## Background

Robot cells that unload laser tables and feed presses often lift steel blanks full of holes, on which suction cups leak. Customers of our dealers ask for a pneumatic magnetic gripper: an end-of-arm tool whose permanent magnet is switched on and off by compressed air. We are a small machining shop for pneumatic handling tools and expect to sell 1,500 a year.

## Goals

- Lift 6.8 kg of thick steel with the anti-slip face fitted, at a safety factor of three.
- Pull 290 N, within 10%, on thick steel when the customer takes that face off.
- Hold 115 N sideways on dry 2 mm sheet.
- Pull a released blank with no more than 0.5 N.
- Keep either state if the air fails.
- Switch within 0.25 s each way, ten cycles a minute, two shifts a day.
- Let the customer change the anti-slip face without tools.
- Works cost under EUR 120.

## Constraints

- Filtered air at 0.35 to 0.6 MPa from a remote two-solenoid 5/2 valve; proof pressure 0.9 MPa; 5 to 70 degrees C.
- Our side plates stand 40.5 mm apart, which fixes the width. They take pairs of M4 screws 12 mm apart, in two rows 74 mm apart. The lower row is needed on all four faces.
- The arm holds the gripper by a central G1/4 thread in its top.
- Two G1/8 air ports lie on one face, 56 mm apart, for studs up to 8 mm long.
- At most 110 mm high and 500 g, without fittings.
- Customers' 4 mm round magnetic cylinder switches must be able to report both states.
- Oil and chips must not get inside.
- Tooling for this size may cost EUR 15,000 in all. One fitter builds each gripper at a bench.

**Design reasoning**

## What the magnet must hold and the air must break

The payload needs 6.8 x 9.81 x 3 = 200 N through the anti-slip face. The bare face needs at least 261 N. The hardest case for the air is release from thick plate on the bare face at 0.35 MPa. Ten cycles a minute over two shifts come to about 2.4 million a year, so whatever is loaded at each cycle is judged by its pulsating strength.

**1. The magnet moves up and down behind a closed floor.** A magnet turned between pole shoes needs a rotary drive and shoes sealed into the wall. An open nose brings the magnet nearer, but then it collects chips and needs a rod seal. A floor in one piece with the housing needs neither, and no rod leaves the housing, so both strokes use the full piston area.

**2. The stroke is 28.5 mm.** At that height the pull left on a plate is estimated at 0.3 N. The gripper comes out 99.5 mm high.

## Getting 261 N through a floor

**3. Three magnets form the row.** A plain pair of poles in this nose is estimated at 215 N, which misses the target. A north and a south pole with a 5 mm cross-magnetised block between them, on a steel yoke, turn more of the field downwards: about 280 N bare and 241 N through the anti-slip ring. The row is 23.6 x 24.9 x 18 mm.

**4. The floor is 0.9 mm thick.** Each 0.1 mm costs about 13 N, so 1.2 mm would leave some 241 N. Inside its R3 root the flat is 18.2 mm wide. At 0.6 MPa it sees about 0.31 x 0.6 x 18.2²/0.9² = 76 MPa. At 0.7 mm that would be 126 MPa, over the roughly 110 MPa that anodised 6061-T6 bears in pulsation. The thickness is held within 0.03 mm and gauged on every piece.

**5. A hard stop sets the air gap.** The piston lands on the end of the base's spigot, and a shim picked in 0.05 mm steps leaves 0.2 to 0.25 mm between magnets and floor. A rubber stop would let the gap wander.

## Letting go at 0.35 MPa

**6. The bore is 32 mm, helped by a spring push.** It gives 804 mm² x 0.35 = 281 N. Breaking 280 N of pull with 23 N of seal drag and weight needs 303 N. A 36 mm bore would give 356 N, but in a 40.5 mm body the 4.2 mm deep switch slots would cut into it. A 34 mm bore leaves only 0.7 mm under the switch's clamp screw. Instead a soft NBR bumper is squeezed from 3 to 2.4 mm as the piston lands. It pushes back with about 85 N. When it runs out, 0.6 mm up, the pull has fallen to about 210 N, so the air meets at most 233 N.

**7. The bumper's floor travels with the piston.** The yoke and guide band rise through the bumper's level, so no fixed floor can stand there. A 1.5 mm stainless ring on the piston's hub lands on ledges in the base at both sides and the front, and the carrier lifts it again.

**8. Throttles slow the landings.** They are 1.0 mm at the release port and 1.5 mm at the grip port. The first should hold the landing on the hard stop under 0.6 m/s.

## Running straight, hot and without air

**9. Acetal runs on anodised aluminium.** The piston has 0.3 mm of play on the diameter. From 20 to 70 degrees C it loses (110 - 23) x 10⁻⁶ x 50 x 32 = 0.14 mm of that. A split acetal band round the top of the magnets is the second guide. Flats on the cavity keep the magnets from turning.

**10. The sheet's pull keeps the gripped state; a small latch keeps the other.** A ring magnet in the piston pulls on a steel disc in the cap with about 11 N across 0.8 mm, against 1.5 N of slider weight.

**11. The same ring magnet works the switches.** The yoke leaves the poles' rear bare, to weaken their stray field at the slots. The gripped switch should see 11.7 mT, and 2.0 when released; the released one 16.5 mT, and 2.4 when gripped. Suitable switches come on at 6 to 8 mT and are off by 5.

## A body that the tooling budget can carry

**12. The housing is three aluminium pieces.** They weigh about 220 g. In steel they would be near 640 g, over the limit alone, and would draw the magnet's flux. Dies for casting them would strain the tooling budget, so base and cap are cut from bar. The barrel is an extruded profile, which brings the switch slots and screw channels without milling. Its front and sides carry six more slots, which take no switch.

**13. Four M4 x 60 screws clamp the stack.** At 1.5 N m each gives about 1.5/(0.2 x 0.004) = 1.9 kN. Proof pressure lifts the cap with 804 x 0.9 = 724 N in all. O-rings seal on spigots, since the slots leave no land for a face seal.

**14. The anti-slip face is a snap-on TPU ring.** Sideways, 115 N on 200 N of pull needs a friction of 0.58, which an anodised face can't be relied on to give. The tread stands 0.3 mm proud at the most, and that costs about 3 x 13 = 39 N of pull. At 0.6 mm it would last longer, but cost about 70 N and leave only 186 N at 70 degrees C.

## Making

- Base: 6061-T6, turned, milled and anodised. The release port has 5 mm of thread and a wide run-out, which leaves 1 mm of wall to the cavity.
- Cap: 6061-T6, spigot turned, outline milled, anodised.
- Barrel: 6063-T6 profile, sawn, bored and hard anodised.
- Piston, carrier and pole discs: turned from acetal, stainless 303 and free-cutting steel.
- Yoke: mild steel, milled, ground where the magnets sit, nickel plated.
- Friction ring and guide band: injection moulded, with the only two moulds.
- Bumpers: cut from NBR sheet. Seat ring: laser-cut stainless 304.
- Bought: magnets ground to size, O-rings, screws, dowels and shim.

## Assembly and service

1. Bond the magnet row in a non-magnetic jig. Slip the guide band on the yoke, set the row in the band and bond it to the yoke.
2. Measure floor and slider, pick the shim and screw in the carrier with thread locker.
3. Measure the room that seat, seat ring and piston leave for the bumper. On a force gauge, pick one that pushes back with 60 to 100 N when pressed to that height, squeezed by at least 0.25 mm. Fit seal, bumpers and seat ring to the piston, push in the carrier, then add pole disc, screw and ring magnet.
4. Lower the slider into the base. Add the barrel, then the cap with its keeper disc. An off-centre dowel at each joint allows one position only.
5. Tighten the tie screws crosswise and press on the friction ring.
6. Proof test, cycle at 0.35 MPa and measure the pull.

The two hoses screw into one face; there are no cables inside. The tie screws open the stack for new piston and end seals. The bumper and the carrier's O-ring lie behind the bonded ring magnet, so they are changed with the slider, whose shim and bumper must be picked to suit the base.

## Check against the brief

The model doesn't have the stronger magnet row that the buyer's answer below may call for.

- **6.8 kg at a factor of three:** to be tested. The estimate is 241 N, and 241 x 0.95 = 229 N with gap, floor and magnets at their worst. At 70 degrees C the magnets lose about 6% of their field, which leaves 241 x 0.94² = 213 N on thick steel, and 229 x 0.94² = 202 N at worst, so there is hardly any margin. If the hot pull measures under 200 N, this too calls for the stronger row. On 1 mm sheet a 0.6 mm tread would leave about 125 N, and this one somewhat more. The low tread wears out sooner.
- **290 N within 10%, bare:** missed when hot, else to be tested; estimated 280 N, 266 N at worst, but 280 x 0.94² = 247 N at 70 degrees C. Question to the buyer before release: does the 290 N apply at room temperature only? If not, the magnet row must be stronger, which leaves the air more to break and loads the floor harder; both must then be checked.
- **115 N sideways:** to be tested; the friction of 0.58 counts on 200 N of pull, and the pull on 2 mm sheet, cold and hot, has yet to be worked out.
- **Residual pull of 0.5 N:** to be tested; estimated 0.3 N.
- **Either state without air:** to be tested; the latch has 11 N against 1.5 N. On 1 mm sheet an unpicked bumper at its stiffest, 189 N, could lift the gripping magnets off their stop. So each bumper is picked to suit its measured seat, and pushes back with 100 N at most. The pull on 1 mm sheet at 70 degrees C is at least 125 x 0.94² = 110 N, or 105 N with gap, floor and magnets at their worst. Softer rubber alone won't do, as the weakest bumpers would then leave the air too much to break at 0.35 MPa; a picked one gives at least 60 N, where 303 - 281 = 22 N is needed to start.
- **0.25 s, ten cycles a minute, two shifts:** to be tested; 28.5 mm at 160 mm/s takes 0.18 s, and the life isn't proven.
- **Face changed without tools:** to be tested; only a 0.5 mm bead holds it.
- **Release at 0.35 MPa:** missed in the cold with the least bumper squeeze, else to be tested; 281 N against 233 N, or an estimated 276 N if tolerances leave the bumper only 0.25 mm of squeeze. At 5 degrees C the magnets gain about 1.8% of field, which makes that 253 x 1.018² + 23 = 285 N. The least squeeze in assembly step 3 must go up; by how much is still to be worked out.
- **Proof at 0.9 MPa:** to be tested; the floor sees about 114 MPa, under yield.
- **5 to 70 degrees C:** missed on the bare face's pull when hot and on release when cold, as above, else to be tested; the piston keeps 0.16 mm of play when hot.
- **Width, height:** met, 40.5 and 99.5 mm, where 110 mm of height is allowed.
- **Mass:** about 415 g estimated; to be weighed.
- **Threads, ports, side plates:** met. Port spacing is 56 mm, row spacing 74 mm, and the lower port is 8.2 mm deep.
- **Switches:** to be tested. Sensitive 2 to 3 mT types don't suit, and the two slots aren't interchangeable. Question to the buyer: which switches do the customers use? If sensitive ones, the stray field of 2.0 to 2.4 mT at the slots must come down.
- **Oil and chips:** met by the closed floor and the O-rings at both joints.
- **EUR 120 and EUR 15,000:** not costed; both sums are due before release. The extruded barrel, bar-cut base and cap, die-cut rubber and a pole disc used twice serve them. The cap's many set-ups work against them.
- **One fitter at a bench:** met; the magnet row needs its jig, and the bumper a force gauge.

The weakest spot is the floor. As the magnets snap onto thick plate they squeeze the throttled air to about 0.78 MPa, which takes it near 100 MPa at each cycle, and to 106 MPa where it is 0.87 mm thick, against roughly 110. A pulsation test must prove it before release; if it cracks, the floor must be thicker and the magnets stronger. The second is a valve that vents both ports: the piston then lands at up to 1.5 m/s, and on the bare face its hub and the magnets' bond reach or pass their lasting limits. The ring takes only 39 N off the pull, so it can't be counted on to spare them. Lasting work with either face therefore needs the specified 5/2 valve.

design.py (build123d, millimetres) builds the pieces and their assembly, and ends with product, the parts list, where each made piece names the folder of its shop programs. Its other words: bodies: what moves as one, the first standing still; joins: how the copies of a body hold; joints: a tree, each at 0 in the pose drawn; stops: copies that meet at the end of a range; followers: pushed along until they touch; order: each copy with the way it comes from, and how far; show: about six seconds of the product at work; stands: false if it is held, hung or bolted down; mounted: what a wall, door or bench holds; bends: pressed aside as the other moves; carries: the load of its use; yearly: how many are made in a year; spec: the ratings, loads, sizes and flows of such a product; drives: what moves each axis; tools: tool points with their payload.

FILE: design.py
"""Pneumatically switched permanent-magnet gripper, 40 mm size, with its friction ring."""

import math

from build123d import *


# Threads: major diameter, pitch, tap drill
M4 = (4, 0.7, 3.3)
M5 = (5, 0.8, 4.2)
M8_FINE = (8, 1, 7)
G1_8 = (9.73, 0.907, 8.8)  # ISO 228 G1/8
G1_4 = (13.16, 1.337, 11.8)  # ISO 228 G1/4
MOUTH = 0.1  # countersink beyond a thread's major diameter, a side
LEAD_IN = 0.3
SOFT_LEAD_IN = 0.5  # where the ring or a bumper is pushed on
SEAL_LEAD_IN = 0.5  # length of the 30 degree cone that a seal passes
SEAL_LEAD_R = SEAL_LEAD_IN * math.tan(math.radians(30))
DRAFT = 0.5  # degrees, on moulded pieces

# Housing; heights count from the ring's tread
WIDTH = 40.5
CORNER_D = 52.2
TREAD_H = 0.3  # at the most: a higher tread costs too much pull when the magnets are hot
RING_H = 9.3
COLLAR_D, COLLAR_H = 38.7, 1.5
FLANGE_H = 10
NECK_D, NECK_H, NECK_R = 36, 6, 1.5
BLOCK_H = 18.7
BARREL_L = 39
CAP_H = 15
CAP_EDGE, SEAM_EDGE = 0.3, 0.2
FLANGE_Z = RING_H + COLLAR_H
NECK_Z = FLANGE_Z + FLANGE_H
BLOCK_Z = NECK_Z + NECK_H
BARREL_Z = BLOCK_Z + BLOCK_H
CAP_Z = BARREL_Z + BARREL_L
HEIGHT = CAP_Z + CAP_H

# Nose
PAD_D, PAD_W = 32, 24.2  # metal contact face, round with two flats
PAD_H = 1.5
NOSE_D = 36
NOSE_Z = TREAD_H + PAD_H
BEAD_Z, BEAD_W, BEAD_H = 5.5, 2, 0.5  # the ring's bead and its groove
FLOOR_T, FLOOR_R = 0.9, 3  # the wide root keeps the floor under its pulsating strength
FLOOR_BAND = 0.03  # plus or minus, gauged on every piece: the floor is most of the magnets' gap
FLOOR_Z = TREAD_H + FLOOR_T
CAVITY_D, CAVITY_W, CAVITY_R = 28.8, 24.2, 5.5  # round at the rear; flats at the sides and behind the port key the magnets

# Cylinder
BORE = 32
STROKE = 28.5
SPIGOT_D, SPIGOT_H, SPIGOT_LAND = 31.9, 2.5, 0.5  # the land lies between shoulder and groove
STOP_Z = BARREL_Z + SPIGOT_H  # the end of the base's spigot is the piston's hard stop
VENT_W, VENT_H = 4, 0.3  # a notch across that stop lets air to the piston's rim
STATIC_CORD, STATIC_GROOVE_W, STATIC_SQUEEZE = 1, 1.3, 0.2
STATIC_ROOT_D = BORE - 2 * (STATIC_CORD - STATIC_SQUEEZE)
SEAL_Z = SPIGOT_LAND + STATIC_GROOVE_W / 2
DOWEL_D, DOWEL_L, DOWEL_X, DOWEL_Y = 2.5, 6, -17, -10  # an ISO 2338 pin at each end, so that the barrel fits one way only
DOWEL_DRILL, DOWEL_HOLE, DOWEL_DEPTH = 2.3, 2.6, 3.6  # drill under its reamed seat, and its slip hole in the barrel
TIE_PITCH, TIE_L, TIE_HOLE = 29, 60, 4.5  # four ISO 4762 M4 tie screws
TIE_SINK_D, TIE_SINK_H = 8, 4.5
TIE_THREAD, TIE_DRILL = 12, 14.5
TIE_POINTS = [(i * TIE_PITCH / 2, j * TIE_PITCH / 2) for i, j in ((1, 1), (-1, 1), (-1, -1), (1, -1))]

# Slots: the pairs at front and sides are shut at both ends; the rear pair are C-slots for 4 mm round cylinder switches
SLOT_MOUTH, SLOT_D, SLOT_PITCH = 3, 4.2, 11
SLOT_SHIFT = 0.6  # the shut pairs lie off the middle of their faces
SLOT_DEPTH = 4.2
SLOT_Y = WIDTH / 2 - SLOT_DEPTH + SLOT_D / 2
SWITCH_PITCH = 16  # one slot a switch, each with 1.7 of wall under its clamp screw
SWITCH_POINTS = [(side * SWITCH_PITCH / 2, SLOT_Y) for side in (1, -1)]
ENTRY_D = 4.3  # both run on through the cap, where a switch slides in and may clamp too

# Ports and mounting threads
RELEASE_Z, PORT_PITCH = 36, 56
GRIP_Z = RELEASE_Z + PORT_PITCH
GRIP_THREAD, GRIP_DRILL = 8.5, 10
GRIP_THROTTLE_D, GRIP_THROTTLE_Y = 1.5, -11.2  # cushions the piston's landing on the cap
RELEASE_THREAD = 5
RUN_OUT_D, RUN_OUT_W = 12, 3.2  # the tap's lead runs out in it, and ISO 16030 and ISO 1179 studs, to 8 long, seat clear of its floor
RELEASE_DEPTH = RELEASE_THREAD + RUN_OUT_W
PORT_WALL = 1  # between that floor and the cavity
CAVITY_FRONT = WIDTH / 2 - RELEASE_DEPTH - PORT_WALL
RELEASE_THROTTLE_X, RELEASE_THROTTLE_Z, THROTTLE_MOUTH_D = 1.8, 1, 2  # from the middle of the port
RELEASE_THROTTLE_D, THROTTLE_CONE = 1, 118  # holds the piston's landing under 0.6 m/s
MOUNT_THREAD, MOUNT_DRILL = 10, 12.5  # G1/4 in the top face
PAIR_PITCH, ROW_PITCH = 12, 74
FLANGE_ROW_Z = FLANGE_Z + FLANGE_H / 2
CAP_ROW_Z = FLANGE_ROW_Z + ROW_PITCH
SIDE_THREAD, SIDE_DRILL = 6.5, 7.6  # in the cap
FLANGE_THREAD, FLANGE_DRILL = 6, 7.2  # in the flange's sides
FRONT_THREAD, FRONT_DRILL = 4.5, 5.7

# Friction ring
RING_D = 40
RING_PLAY = 0.1  # round the contact face
TREAD_SLIT = 0.2
# A pair of lugs: angle that it spans, tip and radius of the outer lug, channel, tip and radius of the inner lug
END_LUG = (15, 19, 6.5, 0.9, 16.4, 2.6)
SIDE_LUG = (24, 16.5, 3.8, 2, 12.5, 3.3)
FLANK_LUG = (17, 18.3, 12, 1.2, 14.1, 2.3)
END_LUGS, FLANK_ANGLE = 7, 26

# Magnet head: a Halbach row along x, of two poles and a cross-magnetised block, on a steel yoke.
# It pulls thick steel with 280 N on the bare face, 241 N through the ring, and under 0.3 N when lifted.
AIR_GAP = 0.2  # over the floor; the hard stop gives 0.05 at 6 bar, and up to 0.18 when the piston lands with no air under it
SHIM_D, SHIM_T = 16, 0.3  # DIN 988; picked at assembly in steps of 0.05, for a gap of 0.2 to 0.25 on the hard stop
MAGNET_H, CENTRE_W = 18, 5
MAGNET_PLAY, GUIDE_PLAY, YOKE_PLAY = 0.3, 0.1, 0.5  # a side, in the cavity
MAGNET_R = FLOOR_R - MAGNET_PLAY
GUIDE_T, GUIDE_FIT, GUIDE_EDGE = 0.9, 0.05, 0.3
SKIRT_H, SHELF_H, GUIDE_FLOAT = 6, 2, 0.2  # the band's length on the magnets and on the yoke, and its end play
GUIDE_SPLIT = 6  # room for the band to grow when hot, and for air to pass it
YOKE_H, YOKE_CORNER_R = 13, 2
WAIST_REAR, YOKE_REAR = 5, 6  # the yoke leaves the poles' rear bare, which weakens their stray field at the switches
RIB_W, RIB_REAR, RIB_ROOT_R = 8, 12, 3.5  # a rib along the centre magnet brings the middle of the bond near the line of pull
RIB_PLAY = 0.25  # between the yoke's rear and the band's shelf
WAIST_H = SHELF_H + GUIDE_FLOAT
WAIST_PLAY = GUIDE_PLAY + GUIDE_T + GUIDE_FIT
MAGNET_Z = FLOOR_Z + AIR_GAP
YOKE_Z = MAGNET_Z + MAGNET_H
CARRIER_Z = YOKE_Z + YOKE_H + SHIM_T

# Piston
PISTON_D = 31.7  # acetal still runs free at 70 deg C
LOWER_LAND, UPPER_LAND = 1.5, 1
SEAL_CORD, SEAL_GROOVE_W, SEAL_SQUEEZE = 2, 2.6, 0.25
SEAL_ROOT_D = BORE - 2 * (SEAL_CORD - SEAL_SQUEEZE)
HUB_D = 17  # carries the bumper and its seat ring
HUB_ROOT_R = 2  # the head bends here each time it lands on the hard stop
BOSS_D, BOSS_H = 26, 1  # backs the bumper, and stiffens the head under the ring magnet's pocket
TOP_HUB_D, LIP_D, LIP_H = 22, 23, 1  # the top bumper snaps behind the lip
BUMPER_D, BUMPER_T, BUMPER_SQUEEZE = 23.5, 3, 0.6  # on the hard stop it pushes back with about 85 N, which starts the release; picked at assembly for 60 to 100 N
BUMPER_BORE = 18  # stretched onto the hub's root, which centres it
SEAT_RING_D, SEAT_RING_T = 26.2, 1.5  # lands on ledges at both sides and the front of the cavity
SEAT_RING_PLAY, SEAT_PLAY = 0.3, 0.4  # on the diameter: on the hub, and in the base
TOP_BUMPER_D, TOP_BUMPER_T = 28, 1
BUMPER_ROOM = 0.6  # to bulge in, on the diameter
HUB_H = SEAT_RING_T + BUMPER_T
HEAD_Z = HUB_H + BOSS_H
HEAD_H = LOWER_LAND + SEAL_GROOVE_W + UPPER_LAND
PISTON_H = HEAD_Z + HEAD_H + TOP_BUMPER_T + LIP_H
PISTON_Z = STOP_Z - HEAD_Z
DISC_D, DISC_HOLE, DISC_T = 16, 5.3, 1.5  # one holds the piston under the ring magnet, one is the keeper in the cap
LATCH_D, LATCH_HOLE, LATCH_H = 19, 10, 4  # ring magnet: latches on the keeper, and outweighs the row's stray field at the switches
LATCH_PLAY = 0.2  # round it and under its rim, so that it sits on the pole disc
LATCH_POCKET_D, LATCH_POCKET_H = LATCH_D + LATCH_PLAY, LATCH_H + LATCH_PLAY
LATCH_GAP = 0.8  # room for two glue lines and the top bumper's give, so that the ring magnet stays off the keeper
POCKET_D = 16.2
PISTON_SCREW_L = 8

# The bumpers' seats and the room for the piston's hub, from the end of each spigot
SEAT_D, SEAT_DEPTH = SEAT_RING_D + SEAT_PLAY, HEAD_Z - BUMPER_SQUEEZE
TOP_SEAT_D = TOP_BUMPER_D + BUMPER_ROOM
TOP_SEAT_DEPTH = STOP_Z + HEAD_H + TOP_BUMPER_T + STROKE - (CAP_Z - SPIGOT_H)
RECESS_D = 24  # the grip port's throttle opens into it
RECESS_H = TOP_SEAT_DEPTH + LIP_H + LATCH_GAP
BASE_STEPS = [(SEAT_D, 0, SEAT_DEPTH)]  # diameter, from, to
CAP_STEPS = [(TOP_SEAT_D, 0, TOP_SEAT_DEPTH), (RECESS_D, TOP_SEAT_DEPTH, RECESS_H), (POCKET_D, RECESS_H, RECESS_H + DISC_T)]

# Carrier
CARRIER_D = 20
CARRIER_L = PISTON_Z - CARRIER_Z
TOMMY_D, TOMMY_Z = 4, 3.5  # cross hole to tighten it by
PILOT_BORE, PILOT_PLAY = 10, 0.05  # seats in the piston and in the yoke
PILOT_D = PILOT_BORE - PILOT_PLAY
PILOT_L = PISTON_H - LATCH_H - DISC_T
PILOT_ROOT_D = PILOT_BORE - 2 * (STATIC_CORD - STATIC_SQUEEZE)
PILOT_SEAL_Z = 3
PILOT_THREAD, PILOT_DRILL = 8, 9.3
REGISTER_H, REGISTER_DEPTH = 2, 2.5  # the carrier's lower pilot and its seat in the yoke
STUD_L, RELIEF_D, RELIEF_W, STUD_TIP = 12.5, 6.5, 1.6, 0.7


def side_plane(angle, z):
    """The middle of a side face of the housing at height z; angle 0 is the port face, 90 the right one."""
    return Rot(0, 0, angle) * Plane(origin=(0, -WIDTH / 2, z), x_dir=(1, 0, 0), z_dir=(0, -1, 0)).location


def tapped_hole(thread, depth, drilled=None):
    """A countersunk tapped hole at each active location, with its tap drill's hole below it."""
    major, _, drill = thread
    CounterSinkHole(major / 2, major / 2 + MOUTH, depth, counter_sink_angle=90)
    if drilled:
        Hole(drill / 2, drilled)


def dowel_seat():
    """A reamed hole for half a dowel at each active location, with the drill's hole below it."""
    CounterSinkHole(DOWEL_D / 2, DOWEL_D / 2 + LEAD_IN, DOWEL_L / 2, counter_sink_angle=90)
    Hole(DOWEL_DRILL / 2, DOWEL_DEPTH)


def housing_outline():
    """The square with turned corners that base, barrel and cap share."""
    with BuildSketch() as outline:
        Circle(CORNER_D / 2)
        Rectangle(WIDTH, WIDTH, mode=Mode.INTERSECT)
    return outline.sketch


def cavity_outline(play=0):
    """The magnet cavity, or what slides in it with that play."""
    with BuildSketch() as outline:
        Circle(CAVITY_D / 2 - CAVITY_R)
        with Locations((0, CAVITY_R - CAVITY_FRONT)):
            Rectangle(CAVITY_W - 2 * CAVITY_R, CAVITY_D, align=(Align.CENTER, Align.MIN), mode=Mode.INTERSECT)
        offset(amount=CAVITY_R - play)
    return outline.sketch


def yoke_outline(play, rear, room=0):
    """Follows the cavity's front and sides with that play, and ends short of its rear in a rib; room is added round the rear."""
    with BuildSketch() as outline:
        with Locations((0, rear + room)):
            Rectangle(CAVITY_W - 2 * play, CAVITY_FRONT - play + rear + room, align=(Align.CENTER, Align.MAX))
        fillet(outline.vertices().group_by(Axis.Y)[0], CAVITY_R - play)
        fillet(outline.vertices().group_by(Axis.Y)[-1], YOKE_CORNER_R)
        Rectangle(RIB_W + 2 * room, RIB_REAR + room, align=(Align.CENTER, Align.MIN))
        fillet(outline.vertices().group_by(Axis.Y)[-2].sort_by(Axis.X)[1:-1], RIB_ROOT_R - room)
        fillet(outline.vertices().group_by(Axis.Y)[-1], YOKE_CORNER_R)
    return outline.sketch


def half_section(points):
    """A closed (radius, z) outline to revolve about z."""
    with BuildSketch(Plane.XZ) as section:
        with BuildLine():
            Polyline(*points, close=True)
        make_face()
    return section.sketch


def flat_ring(outer, inner, height):
    with BuildPart() as ring:
        with BuildSketch():
            Circle(outer / 2)
            Circle(inner / 2, mode=Mode.SUBTRACT)
        extrude(amount=height)
    return ring.part


def spigot_profile(z, way):
    """Outside of a spigot with its O-ring groove, from its shoulder at z to its tip."""
    r, root, groove_end = SPIGOT_D / 2, STATIC_ROOT_D / 2, SPIGOT_LAND + STATIC_GROOVE_W
    points = [(r, 0), (r, SPIGOT_LAND), (root, SPIGOT_LAND), (root, groove_end), (r, groove_end), (r, SPIGOT_H - LEAD_IN), (r - LEAD_IN, SPIGOT_H)]
    return [(x, z + way * h) for x, h in points]


def bore_profile(steps, z, way):
    """A stepped bore with a lead-in at each step, from its mouth at z to its last floor."""
    points = []
    for diameter, start, end in steps:
        points += [(diameter / 2 + LEAD_IN, start), (diameter / 2, start + LEAD_IN), (diameter / 2, end)]
    return [(x, z + way * h) for x, h in points]


def lug_pair(span, outer_tip, outer_r, channel, inner_tip, inner_r):
    """An outer lug and the crescent inside it, along +x; the channel between them drains oil."""
    with BuildSketch() as pair:
        with Locations((inner_tip + inner_r, 0)):
            Circle(inner_r)
        with Locations((outer_tip + outer_r, 0)):
            Circle(outer_r + channel, mode=Mode.SUBTRACT)
            Circle(outer_r)
        apex, slope = TREAD_SLIT / 2 / math.sin(math.radians(span / 2)), math.tan(math.radians(span / 2))
        Polygon((apex, 0), (apex + RING_D, -RING_D * slope), (apex + RING_D, RING_D * slope), align=None, mode=Mode.INTERSECT)
        Circle(RING_D / 2, mode=Mode.INTERSECT)
    return pair.sketch


def barrel_section(bore):
    """The extruded profile: bore, screw channels and eight slots."""
    with BuildSketch() as section:
        add(housing_outline())
        Circle(bore / 2, mode=Mode.SUBTRACT)
        with Locations(*TIE_POINTS):
            Circle(TIE_HOLE / 2, mode=Mode.SUBTRACT)
        for angle, shift, pitch in ((0, SLOT_SHIFT, SLOT_PITCH), (90, -SLOT_SHIFT, SLOT_PITCH), (180, 0, SWITCH_PITCH), (270, -SLOT_SHIFT, SLOT_PITCH)):
            with Locations(Rot(0, 0, angle) * Pos(shift, -SLOT_Y)), GridLocations(pitch, 0, 2, 1):
                Circle(SLOT_D / 2, mode=Mode.SUBTRACT)
                Rectangle(SLOT_MOUTH, SLOT_DEPTH, align=(Align.CENTER, Align.MAX), mode=Mode.SUBTRACT)
    return section.sketch


def make_base():
    """Port block, neck, flange and nose in one piece, closed by a thin floor."""
    nose, groove = NOSE_D / 2, NOSE_D / 2 - BEAD_H
    with BuildPart() as base:
        extrude(Pos(0, 0, FLANGE_Z) * housing_outline(), BARREL_Z - FLANGE_Z)
        chamfer(base.edges().group_by(Axis.Z)[-1], SEAM_EDGE)
        # Neck
        with BuildSketch(Plane.XZ):
            with Locations((NECK_D / 2, NECK_Z)):
                RectangleRounded(WIDTH / 2, NECK_H, NECK_R, align=(Align.MIN, Align.MIN))
        revolve(axis=Axis.Z, mode=Mode.SUBTRACT)
        # Collar, and the nose with the groove for the ring's bead
        revolve(half_section([(0, NOSE_Z), (nose - SOFT_LEAD_IN, NOSE_Z), (nose, NOSE_Z + SOFT_LEAD_IN), (nose, BEAD_Z), (groove, BEAD_Z), (groove, BEAD_Z + BEAD_W),
                              (nose, BEAD_Z + BEAD_W), (nose, RING_H), (COLLAR_D / 2, RING_H), (COLLAR_D / 2, FLANGE_Z), (0, FLANGE_Z)]), Axis.Z)
        # Contact face
        with BuildSketch(Plane.XY.offset(TREAD_H)):
            Circle(PAD_D / 2)
            Rectangle(PAD_W, WIDTH, mode=Mode.INTERSECT)
        extrude(amount=PAD_H)
        chamfer(base.edges().group_by(Axis.Z)[0], LEAD_IN)
        # Spigot with the seat ring's bore and the vent, and the magnet cavity
        revolve(half_section([(0, BARREL_Z), *spigot_profile(BARREL_Z, 1), (0, STOP_Z)]), Axis.Z)
        revolve(half_section([(0, STOP_Z), *bore_profile(BASE_STEPS, STOP_Z, -1), (0, STOP_Z - SEAT_DEPTH)]), Axis.Z, mode=Mode.SUBTRACT)
        with Locations((0, 0, STOP_Z)):
            Box(VENT_W, WIDTH / 2, VENT_H, align=(Align.CENTER, Align.MIN, Align.MAX), mode=Mode.SUBTRACT)
        with BuildPart(mode=Mode.SUBTRACT) as cavity:
            extrude(Pos(0, 0, FLOOR_Z) * cavity_outline(), STOP_Z)
            fillet(cavity.edges().group_by(Axis.Z)[0], FLOOR_R)
        with Locations(side_plane(0, RELEASE_Z)):
            tapped_hole(G1_8, RELEASE_THREAD)
            with Locations((0, 0, -RELEASE_DEPTH)):
                Cylinder(RUN_OUT_D / 2, RUN_OUT_W, align=(Align.CENTER, Align.CENTER, Align.MIN), mode=Mode.SUBTRACT)
            with Locations((RELEASE_THROTTLE_X, RELEASE_THROTTLE_Z, -RELEASE_DEPTH)):
                CounterSinkHole(RELEASE_THROTTLE_D / 2, THROTTLE_MOUTH_D / 2, RELEASE_DEPTH, THROTTLE_CONE)
        # Dowel, tie screws and the flange's holes for side plates
        with Locations((DOWEL_X, DOWEL_Y, BARREL_Z)):
            dowel_seat()
        with Locations(*[(x, y, BARREL_Z) for x, y in TIE_POINTS]):
            tapped_hole(M4, TIE_THREAD, TIE_DRILL)
        with Locations(side_plane(0, FLANGE_ROW_Z), side_plane(180, FLANGE_ROW_Z)), GridLocations(PAIR_PITCH, 0, 2, 1):
            tapped_hole(M4, FRONT_THREAD, FRONT_DRILL)
        with Locations(side_plane(90, FLANGE_ROW_Z), side_plane(270, FLANGE_ROW_Z)), GridLocations(PAIR_PITCH, 0, 2, 1):
            tapped_hole(M4, FLANGE_THREAD, FLANGE_DRILL)
    return base.part


def make_barrel():
    """A length of the profile, bored, with a lead-in for the seals and a dowel's hole at each end."""
    with BuildPart() as barrel:
        extrude(housing_outline(), BARREL_L)
        chamfer(barrel.edges().filter_by(Plane.XY), SEAM_EDGE)
        extrude(barrel_section(BORE), BARREL_L, mode=Mode.INTERSECT)
        with Locations(Plane.XY, Plane.XY.offset(BARREL_L).reverse()):
            Cone(BORE / 2 + SEAL_LEAD_R, BORE / 2, SEAL_LEAD_IN, align=(Align.CENTER, Align.CENTER, Align.MIN), mode=Mode.SUBTRACT)
        with Locations(Location((DOWEL_X, DOWEL_Y, BARREL_L)), Location((DOWEL_X, DOWEL_Y, 0), (180, 0, 0))):
            CounterSinkHole(DOWEL_HOLE / 2, DOWEL_HOLE / 2 + LEAD_IN, DOWEL_DEPTH, counter_sink_angle=90)
    return barrel.part


def make_cap():
    """Closes the bore, and carries the grip port and the mounting threads; z = 0 lies on the barrel."""
    floor = RECESS_H - SPIGOT_H
    with BuildPart() as cap:
        extrude(housing_outline(), CAP_H)
        chamfer(cap.edges().filter_by(Plane.XY), CAP_EDGE)
        # Spigot, with the bumper's seat, the room for the piston's hub and the keeper's pocket
        revolve(half_section([(0, 0), *spigot_profile(0, -1), (0, -SPIGOT_H)]), Axis.Z)
        revolve(half_section([(0, -SPIGOT_H), *bore_profile(CAP_STEPS, -SPIGOT_H, 1), (0, floor + DISC_T)]), Axis.Z, mode=Mode.SUBTRACT)
        # Dowel, tie screws and top mount
        with Locations(Location((DOWEL_X, DOWEL_Y, 0), (180, 0, 0))):
            dowel_seat()
        with Locations(*[(x, y, CAP_H) for x, y in TIE_POINTS]):
            CounterBoreHole(TIE_HOLE / 2, TIE_SINK_D / 2, TIE_SINK_H, CAP_H)
        with Locations((0, 0, CAP_H)):
            tapped_hole(G1_4, MOUNT_THREAD, MOUNT_DRILL)
        # Grip port and its throttle
        with Locations(side_plane(0, GRIP_Z - CAP_Z)):
            tapped_hole(G1_8, GRIP_THREAD, GRIP_DRILL)
        with BuildSketch(Plane.XY.offset(floor)):
            with Locations((0, GRIP_THROTTLE_Y)):
                Circle(GRIP_THROTTLE_D / 2)
        extrude(amount=GRIP_Z - CAP_Z - floor, mode=Mode.SUBTRACT)
        # Side mounts
        with Locations(side_plane(90, CAP_ROW_Z - CAP_Z), side_plane(270, CAP_ROW_Z - CAP_Z)), GridLocations(PAIR_PITCH, 0, 2, 1):
            tapped_hole(M4, SIDE_THREAD, SIDE_DRILL)
        # Entries to the switch slots
        with BuildSketch():
            with Locations(*SWITCH_POINTS):
                Circle(ENTRY_D / 2)
                Rectangle(SLOT_MOUTH, SLOT_DEPTH, align=(Align.CENTER, Align.MIN))
        extrude(amount=CAP_H, mode=Mode.SUBTRACT)
    return cap.part


def make_friction_ring():
    """A soft cup over the nose, with a window for the contact face and a tread that stands proud of it."""
    nose, bead, flare = NOSE_D / 2, NOSE_D / 2 - BEAD_H, (RING_H - TREAD_H) * math.tan(math.radians(DRAFT))
    with BuildPart() as ring:
        revolve(half_section([(0, TREAD_H), (RING_D / 2, TREAD_H), (RING_D / 2 + flare, RING_H), (nose + LEAD_IN, RING_H), (nose, RING_H - LEAD_IN), (nose, BEAD_Z + BEAD_W),
                              (bead, BEAD_Z + BEAD_W - 2 * BEAD_H), (bead, BEAD_Z + BEAD_H / 2), (nose, BEAD_Z), (nose, NOSE_Z + SOFT_LEAD_IN), (nose - SOFT_LEAD_IN, NOSE_Z), (0, NOSE_Z)]), Axis.Z)
        with BuildSketch():
            Circle(PAD_D / 2 + RING_PLAY)
            Rectangle(PAD_W + 2 * RING_PLAY, RING_D, mode=Mode.INTERSECT)
        extrude(amount=NOSE_Z, mode=Mode.SUBTRACT)
        # Tread
        end, side, flank, pitch = lug_pair(*END_LUG), lug_pair(*SIDE_LUG), lug_pair(*FLANK_LUG), END_LUG[0]
        with BuildSketch():
            for half in (0, 180):
                with PolarLocations(0, END_LUGS, half + 90 - pitch * (END_LUGS - 1) / 2, pitch * END_LUGS):
                    add(end)
                with PolarLocations(0, 2, half - FLANK_ANGLE, 4 * FLANK_ANGLE):
                    add(flank)
                add(side, rotation=half)
        extrude(amount=TREAD_H)
    return ring.part


def make_yoke():
    """Steel backing of the magnets; the guide band lies round its waist, and its head takes the carrier."""
    with BuildPart() as yoke:
        extrude(yoke_outline(WAIST_PLAY, WAIST_REAR), WAIST_H)
        extrude(Pos(0, 0, WAIST_H) * yoke_outline(YOKE_PLAY, YOKE_REAR), YOKE_H - WAIST_H)
        with Locations((0, 0, YOKE_H)):
            CounterBoreHole(M8_FINE[0] / 2, PILOT_BORE / 2, REGISTER_DEPTH, YOKE_H)
        chamfer(yoke.edges().group_by(Axis.Z)[-1], LEAD_IN)
    return yoke.part


def make_guide_band():
    """A split sleeve round the yoke's waist and the magnets' neck: it centres the row and slides in the cavity; its split passes the throttle."""
    height = SKIRT_H + SHELF_H
    with BuildPart() as band:
        extrude(cavity_outline(GUIDE_PLAY), height, taper=DRAFT)
        chamfer(band.edges().group_by(Axis.Z)[0], GUIDE_EDGE)
        # Skirt, with a rounded root under the shelf
        extrude(cavity_outline(GUIDE_PLAY + GUIDE_T), SKIRT_H, taper=DRAFT, mode=Mode.SUBTRACT)
        fillet(band.faces().filter_by(Plane.XY).sort_by(Axis.Z)[1].edges(), GUIDE_EDGE)
        # Window for the yoke's waist, in front of the shelf
        with BuildPart(mode=Mode.SUBTRACT) as window:
            extrude(yoke_outline(GUIDE_PLAY + GUIDE_T, WAIST_REAR, RIB_PLAY), height)
            draft(window.faces().filter_by(Plane.XY, reverse=True), Plane.XY, DRAFT)
        with BuildSketch():
            Rectangle(GUIDE_SPLIT, CAVITY_D, align=(Align.CENTER, Align.MAX))
        extrude(amount=height, taper=DRAFT, mode=Mode.SUBTRACT)
    return band.part


def make_carrier():
    """The rod between yoke and piston; z = 0 lies on the shim."""
    r, pilot, root, stud, relief = CARRIER_D / 2, PILOT_D / 2, PILOT_ROOT_D / 2, M8_FINE[0] / 2, RELIEF_D / 2
    top, groove = CARRIER_L + PILOT_L, CARRIER_L + PILOT_SEAL_Z - STATIC_GROOVE_W / 2
    with BuildPart() as carrier:
        revolve(half_section([
            (0, -STUD_L), (stud - STUD_TIP, -STUD_L), (stud, STUD_TIP - STUD_L), (stud, -REGISTER_H - RELIEF_W), (relief, -REGISTER_H - RELIEF_W), (relief, -REGISTER_H),  # stud
            (pilot - LEAD_IN, -REGISTER_H), (pilot, LEAD_IN - REGISTER_H), (pilot, 0),  # register
            (r - LEAD_IN, 0), (r, LEAD_IN), (r, CARRIER_L - LEAD_IN), (r - LEAD_IN, CARRIER_L),  # body
            (pilot, CARRIER_L), (pilot, groove), (root, groove), (root, groove + STATIC_GROOVE_W), (pilot, groove + STATIC_GROOVE_W),  # pilot with its O-ring groove
            (pilot, top - SEAL_LEAD_IN), (pilot - SEAL_LEAD_R, top), (0, top)]), Axis.Z)
        with Locations((0, 0, top)):
            tapped_hole(M5, PILOT_THREAD, PILOT_DRILL)
        with Locations(Plane.XZ * Pos(0, TOMMY_Z)):
            Hole(TOMMY_D / 2)
    return carrier.part


def make_piston():
    """Head with the seal's groove, a hub for a bumper on each side, and a stepped pocket for ring magnet and pole disc."""
    r, root, hub, boss, top_hub, lip = PISTON_D / 2, SEAL_ROOT_D / 2, HUB_D / 2, BOSS_D / 2, TOP_HUB_D / 2, LIP_D / 2
    bore, pocket, latch = PILOT_BORE / 2, POCKET_D / 2, LATCH_POCKET_D / 2
    groove, top, step = HEAD_Z + LOWER_LAND, HEAD_Z + HEAD_H, PISTON_H - LATCH_POCKET_H
    lower = [(hub - SOFT_LEAD_IN, 0), (hub, SOFT_LEAD_IN), (hub, HUB_H), (boss, HUB_H), (boss, HEAD_Z), (r - LEAD_IN, HEAD_Z), (r, HEAD_Z + LEAD_IN), (r, groove), (root, groove)]
    upper = [(root, groove + SEAL_GROOVE_W), (r, groove + SEAL_GROOVE_W), (r, top - LEAD_IN), (r - LEAD_IN, top),
             (top_hub, top), (top_hub, PISTON_H - LIP_H), (lip, PISTON_H - LIP_H), (lip, PISTON_H - SOFT_LEAD_IN), (lip - SOFT_LEAD_IN, PISTON_H)]
    inside = [(latch + LEAD_IN, PISTON_H), (latch, PISTON_H - LEAD_IN), (latch, step), (pocket + LEAD_IN, step), (pocket, step - LEAD_IN),
              (pocket, PILOT_L), (bore, PILOT_L), (bore, 2 * SEAL_LEAD_IN), (bore + 2 * SEAL_LEAD_R, 0)]
    with BuildPart() as piston:
        revolve(half_section(lower + upper + inside), Axis.Z)
        fillet(piston.edges().filter_by(GeomType.CIRCLE).sort_by_distance((hub, 0, HUB_H))[0], HUB_ROOT_R)
    return piston.part


def make_bumper():
    """Squeezed all round between the piston's boss and the seat ring, just before the piston meets the hard stop."""
    return flat_ring(BUMPER_D, BUMPER_BORE, BUMPER_T)


def make_seat_ring():
    """The bumper's floor over the magnet cavity. It slides on the piston's hub, and the carrier's shoulder lifts it ahead of the yoke."""
    return flat_ring(SEAT_RING_D, HUB_D + SEAT_RING_PLAY, SEAT_RING_T)


def make_top_bumper():
    """Stops the piston in the cap."""
    return flat_ring(TOP_BUMPER_D, TOP_HUB_D, TOP_BUMPER_T)


def make_pole_disc():
    """Leads the ring magnet's flux."""
    with BuildPart() as disc:
        with BuildSketch():
            Circle(DISC_D / 2)
            Circle(DISC_HOLE / 2, mode=Mode.SUBTRACT)
        extrude(amount=DISC_T)
        chamfer(disc.edges().group_by(Axis.Z)[-1], LEAD_IN)
    return disc.part


# Bought parts


def magnet_row():
    """The three magnets as one block, rounded to clear the floor's root, with a neck for the guide band."""
    with BuildPart() as row:
        extrude(cavity_outline(MAGNET_PLAY), MAGNET_H - SKIRT_H - GUIDE_FLOAT)
        fillet(row.edges().group_by(Axis.Z)[0], MAGNET_R)
        extrude(Pos(0, 0, MAGNET_R) * cavity_outline(WAIST_PLAY), MAGNET_H - MAGNET_R)
        chamfer(row.edges().group_by(Axis.Z)[-1], LEAD_IN)
    return row.part


def make_north_pole_magnet():
    with BuildPart() as magnet:
        add(magnet_row())
        split(bisect_by=Plane.YZ.offset(CENTRE_W / 2))
    return magnet.part


def make_south_pole_magnet():
    with BuildPart() as magnet:
        add(make_north_pole_magnet())
        mirror(about=Plane.YZ, mode=Mode.REPLACE)
    return magnet.part


def make_centre_magnet():
    with BuildPart() as magnet:
        add(magnet_row())
        Box(CENTRE_W, CAVITY_D, MAGNET_H, align=(Align.CENTER, Align.CENTER, Align.MIN), mode=Mode.INTERSECT)
    return magnet.part


def make_ring_magnet():
    return flat_ring(LATCH_D, LATCH_HOLE, LATCH_H)


def make_shim():
    return flat_ring(SHIM_D, PILOT_BORE, SHIM_T)


def make_dowel():
    """ISO 2338."""
    with BuildPart() as dowel:
        Cylinder(DOWEL_D / 2, DOWEL_L, align=(Align.CENTER, Align.CENTER, Align.MIN))
        chamfer(dowel.edges().filter_by(GeomType.CIRCLE), DOWEL_D / 10)
    return dowel.part


def make_o_ring(outer, cord):
    with BuildPart() as ring:
        Torus((outer - cord) / 2, cord / 2)
    return ring.part


def hexagon_socket(top, across, depth):
    with BuildSketch(Plane.XY.offset(top - depth)) as socket:
        RegularPolygon(across / 2, 6, major_radius=False)
    extrude(socket.sketch, depth, mode=Mode.SUBTRACT)


def make_tie_screw():
    """ISO 4762 M4."""
    head_d, head_h, key, key_depth, edge = 7, 4, 3, 2.2, 0.4
    with BuildPart() as screw:
        Cylinder(head_d / 2, head_h, align=(Align.CENTER, Align.CENTER, Align.MIN))
        Cylinder(M4[0] / 2, TIE_L, align=(Align.CENTER, Align.CENTER, Align.MAX))
        chamfer(screw.edges().group_by(Axis.Z)[0] + screw.edges().group_by(Axis.Z)[-1], edge)
        hexagon_socket(head_h, key, key_depth)
    return screw.part


def make_piston_screw():
    """ISO 7380 M5."""
    head_d, head_h, rim, crown_d, key, key_depth, edge = 9.5, 2.75, 0.4, 4, 3, 1.6, 0.5
    with BuildPart() as screw:
        with BuildSketch(Plane.XZ):
            with BuildLine():
                Polyline((crown_d / 2, head_h), (0, head_h), (0, 0), (head_d / 2, 0), (head_d / 2, rim))
                RadiusArc((crown_d / 2, head_h), (head_d / 2, rim), head_d / 2)
            make_face()
        revolve(axis=Axis.Z)
        Cylinder(M5[0] / 2, PISTON_SCREW_L, align=(Align.CENTER, Align.CENTER, Align.MAX))
        chamfer(screw.edges().group_by(Axis.Z)[0], edge)
        hexagon_socket(head_h, key, key_depth)
    return screw.part

if __name__ == "__main__":
    dowel, disc, tie_screw, end_seal = make_dowel(), make_pole_disc(), make_tie_screw(), make_o_ring(BORE, STATIC_CORD)
    assembly = Compound(children=[
        Location() * make_base(),  # Base-1
        Location((0, 0, BARREL_Z)) * make_barrel(),  # Barrel-1
        Location((0, 0, CAP_Z)) * make_cap(),  # Cap-1
        Location() * make_friction_ring(),  # Friction ring-1
        *[Location((x, y, HEIGHT - TIE_SINK_H)) * tie_screw for x, y in TIE_POINTS],  # Tie screw
        *[Location((DOWEL_X, DOWEL_Y, z - DOWEL_L / 2)) * dowel for z in (BARREL_Z, CAP_Z)],  # Dowel
        Location((0, 0, BARREL_Z + SEAL_Z)) * end_seal,  # End seal-1
        Location((0, 0, CAP_Z - SEAL_Z)) * end_seal,  # End seal-2
        Location((0, 0, CAP_Z - SPIGOT_H + RECESS_H)) * disc,  # Pole disc-1
        Location((0, 0, MAGNET_Z)) * make_centre_magnet(),  # Centre magnet-1
        Location((0, 0, MAGNET_Z)) * make_north_pole_magnet(),  # North pole magnet-1
        Location((0, 0, MAGNET_Z)) * make_south_pole_magnet(),  # South pole magnet-1
        Location((0, 0, YOKE_Z)) * make_yoke(),  # Yoke-1
        Location((0, 0, YOKE_Z - SKIRT_H)) * make_guide_band(),  # Guide band-1
        Location((0, 0, YOKE_Z + YOKE_H)) * make_shim(),  # Shim-1
        Location((0, 0, CARRIER_Z)) * make_carrier(),  # Carrier-1
        Location((0, 0, PISTON_Z + PILOT_SEAL_Z)) * make_o_ring(PILOT_BORE, STATIC_CORD),  # Carrier seal-1
        Location((0, 0, PISTON_Z)) * make_piston(),  # Piston-1
        Location((0, 0, STOP_Z + LOWER_LAND + SEAL_GROOVE_W / 2)) * make_o_ring(BORE, SEAL_CORD),  # Piston seal-1
        Location((0, 0, PISTON_Z + SEAT_RING_T)) * make_bumper(),  # Bumper-1
        Location((0, 0, STOP_Z - SEAT_DEPTH)) * make_seat_ring(),  # Seat ring-1
        Location((0, 0, STOP_Z + HEAD_H)) * make_top_bumper(),  # Top bumper-1
        Location((0, 0, PISTON_Z + PILOT_L)) * disc,  # Pole disc-2
        Location((0, 0, PISTON_Z + PILOT_L + DISC_T)) * make_piston_screw(),  # Piston screw-1
        Location((0, 0, PISTON_Z + PILOT_L + DISC_T)) * make_ring_magnet(),  # Ring magnet-1
    ])

LOW_BAR, HIGH_BAR, PROOF_BAR = 3.5, 6, 9
HOLDING_FORCE, FORCE_WITH_RING, SIDE_FORCE, SAFETY = 290, 200, 115, 3
# Release from thick plate on the bare face: the squeezed bumper shares the pull until the magnets have risen by
# BUMPER_SQUEEZE, so the air never meets more than the pull at that height, with the seal's drag and the slider's weight
PULL_OFF_BUMPER, DRAG = 210, 23
LOW_THRUST, HIGH_THRUST = (round(math.pi * BORE**2 / 4 * bar / 10) for bar in (LOW_BAR, HIGH_BAR))
UP, DOWN = [0, 0, 1], [0, 0, -1]
ALUMINIUM = "anodised aluminium"

product = {
    "name": "Pneumatic magnetic gripper, 40 mm",
    "yearly": 1500,
    "pieces": {
        "Base": {"folder": "base", "material": "aluminium 6061-T6", "finish": ALUMINIUM},
        "Barrel": {"folder": "barrel", "material": "aluminium 6063-T6", "finish": ALUMINIUM},
        "Cap": {"folder": "cap", "material": "aluminium 6061-T6", "finish": ALUMINIUM},
        "Friction ring": {"folder": "friction_ring", "material": "TPU", "finish": "#ff8a24 plastic"},  # 70 Shore A
        "Yoke": {"folder": "yoke", "material": "mild steel S235", "finish": "nickel",
                 "threads": [{"male": False, "d": M8_FINE[0], "pitch": M8_FINE[1], "from": [0, 0, YOKE_H - REGISTER_DEPTH], "to": [0, 0, 0]}]},
        "Guide band": {"folder": "guide_band", "material": "acetal (POM)", "finish": "white plastic"},
        "Carrier": {"folder": "carrier", "material": "stainless steel 303", "finish": "stainless steel",
                    "threads": [{"male": True, "d": M8_FINE[0], "pitch": M8_FINE[1], "from": [0, 0, -REGISTER_H - RELIEF_W], "to": [0, 0, -STUD_L]}]},
        "Piston": {"folder": "piston", "material": "acetal (POM)", "finish": "white plastic"},
        "Bumper": {"folder": "bumper", "material": "rubber NBR", "finish": "black rubber"},  # 40 Shore A, fitted greased
        "Seat ring": {"folder": "seat_ring", "material": "stainless steel 304", "finish": "stainless steel"},
        "Top bumper": {"folder": "top_bumper", "material": "rubber NBR", "finish": "black rubber"},  # 70 Shore A
        "Pole disc": {"folder": "pole_disc", "material": "free-cutting steel 11SMnPb30", "finish": "zinc steel"},
        # The row's magnets come ground to size and magnetised from their maker
        "North pole magnet": {"bought": "NdFeB N52SH segment magnet 24.6 x 9.3 x 18, north down", "material": "neodymium", "finish": "nickel", "grams": 25.7},
        "South pole magnet": {"bought": "NdFeB N52SH segment magnet 24.6 x 9.3 x 18, south down", "material": "neodymium", "finish": "nickel", "grams": 25.7},
        "Centre magnet": {"bought": "NdFeB N52SH block magnet 24.9 x 5 x 18, north toward the north pole magnet", "material": "neodymium", "finish": "nickel", "grams": 16.3},
        "Ring magnet": {"bought": "NdFeB N48H ring magnet 19 x 10 x 4, axial, fitted north down", "material": "neodymium", "finish": "nickel", "grams": 6.1},
        "Dowel": {"bought": f"ISO2338 {DOWEL_D}x{DOWEL_L}", "material": "stainless steel 303", "finish": "stainless steel"},
        "Shim": {"bought": "shim ring DIN 988 10 x 16 x 0.3", "material": "spring steel", "finish": "steel", "grams": 0.3},
        "Tie screw": {"bought": f"ISO4762 M4x{TIE_L}", "material": "stainless steel 316", "finish": "stainless steel"},
        "Piston screw": {"bought": f"ISO7380 M5x{PISTON_SCREW_L}", "material": "stainless steel 316", "finish": "stainless steel"},
        "Piston seal": {"bought": "ORING 28x2", "material": "rubber NBR"},
        "End seal": {"bought": "ORING 30x1", "material": "rubber NBR"},
        "Carrier seal": {"bought": "ORING 8x1", "material": "rubber NBR"},
    },
    "bodies": {
        "housing": ["Base-1", "Barrel-1", "Cap-1"],
        "slider": ["Yoke-1", "Centre magnet-1", "North pole magnet-1", "South pole magnet-1", "Guide band-1", "Shim-1", "Carrier-1", "Carrier seal-1", "Piston-1", "Piston seal-1",
                   "Bumper-1", "Top bumper-1", "Pole disc-2", "Piston screw-1", "Ring magnet-1"],
        "seat ring": ["Seat ring-1"],
    },
    # The carrier's stud, the piston screw and the tie screws (1.5 N m) go in with medium thread locker; they stand as plain threads
    "joins": [
        ["Centre magnet-1", "Yoke-1", "glue"], ["North pole magnet-1", "Yoke-1", "glue"], ["South pole magnet-1", "Yoke-1", "glue"],
        ["North pole magnet-1", "Centre magnet-1", "glue"], ["South pole magnet-1", "Centre magnet-1", "glue"],
        ["Ring magnet-1", "Pole disc-2", "glue"], ["Pole disc-1", "Cap-1", "glue"],
        ["Friction ring-1", "Base-1", "snap"], ["Top bumper-1", "Piston-1", "snap"],
        ["Dowel-1", "Base-1", "press"], ["Dowel-2", "Cap-1", "press"],
    ],
    # 0 grips, with the magnets just over the floor; STROKE releases, and the ring magnet then holds on the keeper without air
    "joints": [
        {"name": "magnet", "type": "slide", "on": "housing", "moves": "slider", "at": [0, 0, PISTON_Z + PISTON_H / 2], "axis": UP, "range": [0, STROKE]},
        {"name": "seat ring", "type": "slide", "on": "slider", "moves": "seat ring", "at": [0, 0, STOP_Z - SEAT_DEPTH + SEAT_RING_T / 2], "axis": UP, "range": [-BUMPER_SQUEEZE, 0]},
    ],
    "stops": [
        {"joint": "magnet", "at": 0, "between": ["Piston-1", "Base-1"]}, {"joint": "magnet", "at": STROKE, "between": ["Top bumper-1", "Cap-1"]},
        {"joint": "seat ring", "at": -BUMPER_SQUEEZE, "between": ["Seat ring-1", "Carrier-1"]},
    ],
    "followers": [{"joint": "seat ring", "between": ["Seat ring-1", "Base-1"], "toward": -1}],
    "bends": [["Bumper-1", "Seat ring-1"]],
    # Optional switches, which read the field along their slot: on at 6 to 8 mT, and off again by 5 mT.
    # Gripped: in the slot behind the north pole, at z 57; it sees 11.7 mT, and 2 when released.
    # Released: in the other slot, at z 82; it sees 16.5 mT, and 2.4 when gripped.
    # Supply: filtered air at 3.5 to 6 bar from a remote two-solenoid 5/2 valve; the cap's port grips, the base's port releases. It has no electrics.
    "drives": [{"joint": "magnet", "by": ["Barrel-1", "Piston-1"], "rated": LOW_THRUST, "peak": HIGH_THRUST, "speed": 160, "brake": False}],
    # The payload is a third of the pull on thick steel with the ring fitted
    "tools": [{"on": "Base-1", "at": [0, 0, 0], "payload_kg": round(FORCE_WITH_RING / SAFETY / 9.81, 1)}],
    "order": [
        {"group": "piston", "steps": [
            {"put": ["Piston-1"]},
            {"put": ["Piston seal-1"], "from": UP, "travel": 15},
            {"put": ["Bumper-1"], "from": DOWN, "travel": 10},
            {"put": ["Seat ring-1"], "from": DOWN, "travel": 10},
            {"put": ["Top bumper-1"], "from": UP, "travel": 10}]},
        # The row is bonded and cured in a non-magnetic clamping jig, and goes into the band's skirt as one block
        {"group": "row", "steps": [
            {"put": ["Centre magnet-1"]},
            {"put": ["North pole magnet-1"], "from": [1, 0, 0], "travel": 20},
            {"put": ["South pole magnet-1"], "from": [-1, 0, 0], "travel": 20}]},
        {"group": "head", "steps": [
            {"put": ["Yoke-1"]},
            {"put": ["Guide band-1"], "from": DOWN, "travel": 10},
            {"put": ["@row"], "from": DOWN, "travel": 20},
            {"put": ["Shim-1"], "from": UP, "travel": 10},
            {"put": ["Carrier-1"], "from": UP, "travel": 20},
            {"put": ["Carrier seal-1"], "from": UP, "travel": 15}]},
        # The piston lies on its top until the carrier has shut the seat ring in
        {"group": "slider", "steps": [
            {"put": ["@piston"]},
            {"put": ["@head"], "from": DOWN, "travel": 20},
            {"put": ["Pole disc-2"], "from": UP, "travel": 15},
            {"put": ["Piston screw-1"], "from": UP, "travel": 20},
            {"put": ["Ring magnet-1"], "from": UP, "travel": 15}]},
        {"group": "cap", "steps": [
            {"put": ["Cap-1"]},
            {"put": ["Pole disc-1"], "from": DOWN, "travel": 10},
            {"put": ["Dowel-2"], "from": DOWN, "travel": 10},
            {"put": ["End seal-2"], "from": DOWN, "travel": 10}]},
        {"put": ["Base-1"]},
        {"put": ["Dowel-1"], "from": UP, "travel": 10},
        {"put": ["End seal-1"], "from": UP, "travel": 10},
        {"put": ["@slider"], "from": UP, "travel": 55},
        {"put": ["Barrel-1"], "from": UP, "travel": 25},
        {"put": ["@cap"], "from": UP, "travel": 15},
        {"put": [f"Tie screw-{k + 1}" for k in range(len(TIE_POINTS))], "from": UP, "travel": TIE_L + 10},
        {"put": ["Friction ring-1"], "from": DOWN, "travel": 15},
    ],
    "show": [{"move": {"magnet": STROKE}, "seconds": 1}, {"move": {"magnet": STROKE}, "seconds": 0.5}, {"move": {"magnet": 0}, "seconds": 1}, {"move": {"magnet": 0}, "seconds": 0.5}] * 2,
    "carries": [{"on": ["Base-1"], "newtons": HOLDING_FORCE}],
    "stands": False,
    "mounted": ["Cap-1"],
    "spec": {
        "size": [WIDTH, WIDTH, HEIGHT],
        "grams": 415,
        "mates": [["Cap-1", "G1/4"], ["Cap-1", "G1/8"], ["Base-1", "G1/8"], ["Cap-1", "M4"], ["Base-1", "M4"]],
        "work": [{"drive": "magnet", "by": "fluid", "out": "magnet", "travel": STROKE, "newtons": PULL_OFF_BUMPER + DRAG, "rated": LOW_THRUST}],
        "loads": [{"in": name, "bar": PROOF_BAR} for name in ("Base-1", "Barrel-1", "Cap-1")] + [{"on": "Base-1", "newtons": SIDE_FORCE, "way": [1, 0, 0], "at": [0, 0, TREAD_H]}],
        "flows": [
            {"of": "air", "bar": HIGH_BAR, "in": [0, 1 - WIDTH / 2, GRIP_Z], "out": [0, 0, CAP_Z - SPIGOT_H - 1], "open": {"magnet": 0}, "bore": GRIP_THROTTLE_D},
            {"of": "air", "bar": HIGH_BAR, "in": [0, 1 - WIDTH / 2, RELEASE_Z], "out": [0, (CARRIER_D + CAVITY_D) / 4, RELEASE_Z], "open": {"magnet": 0}, "bore": RELEASE_THROTTLE_D},
        ],
    },
}
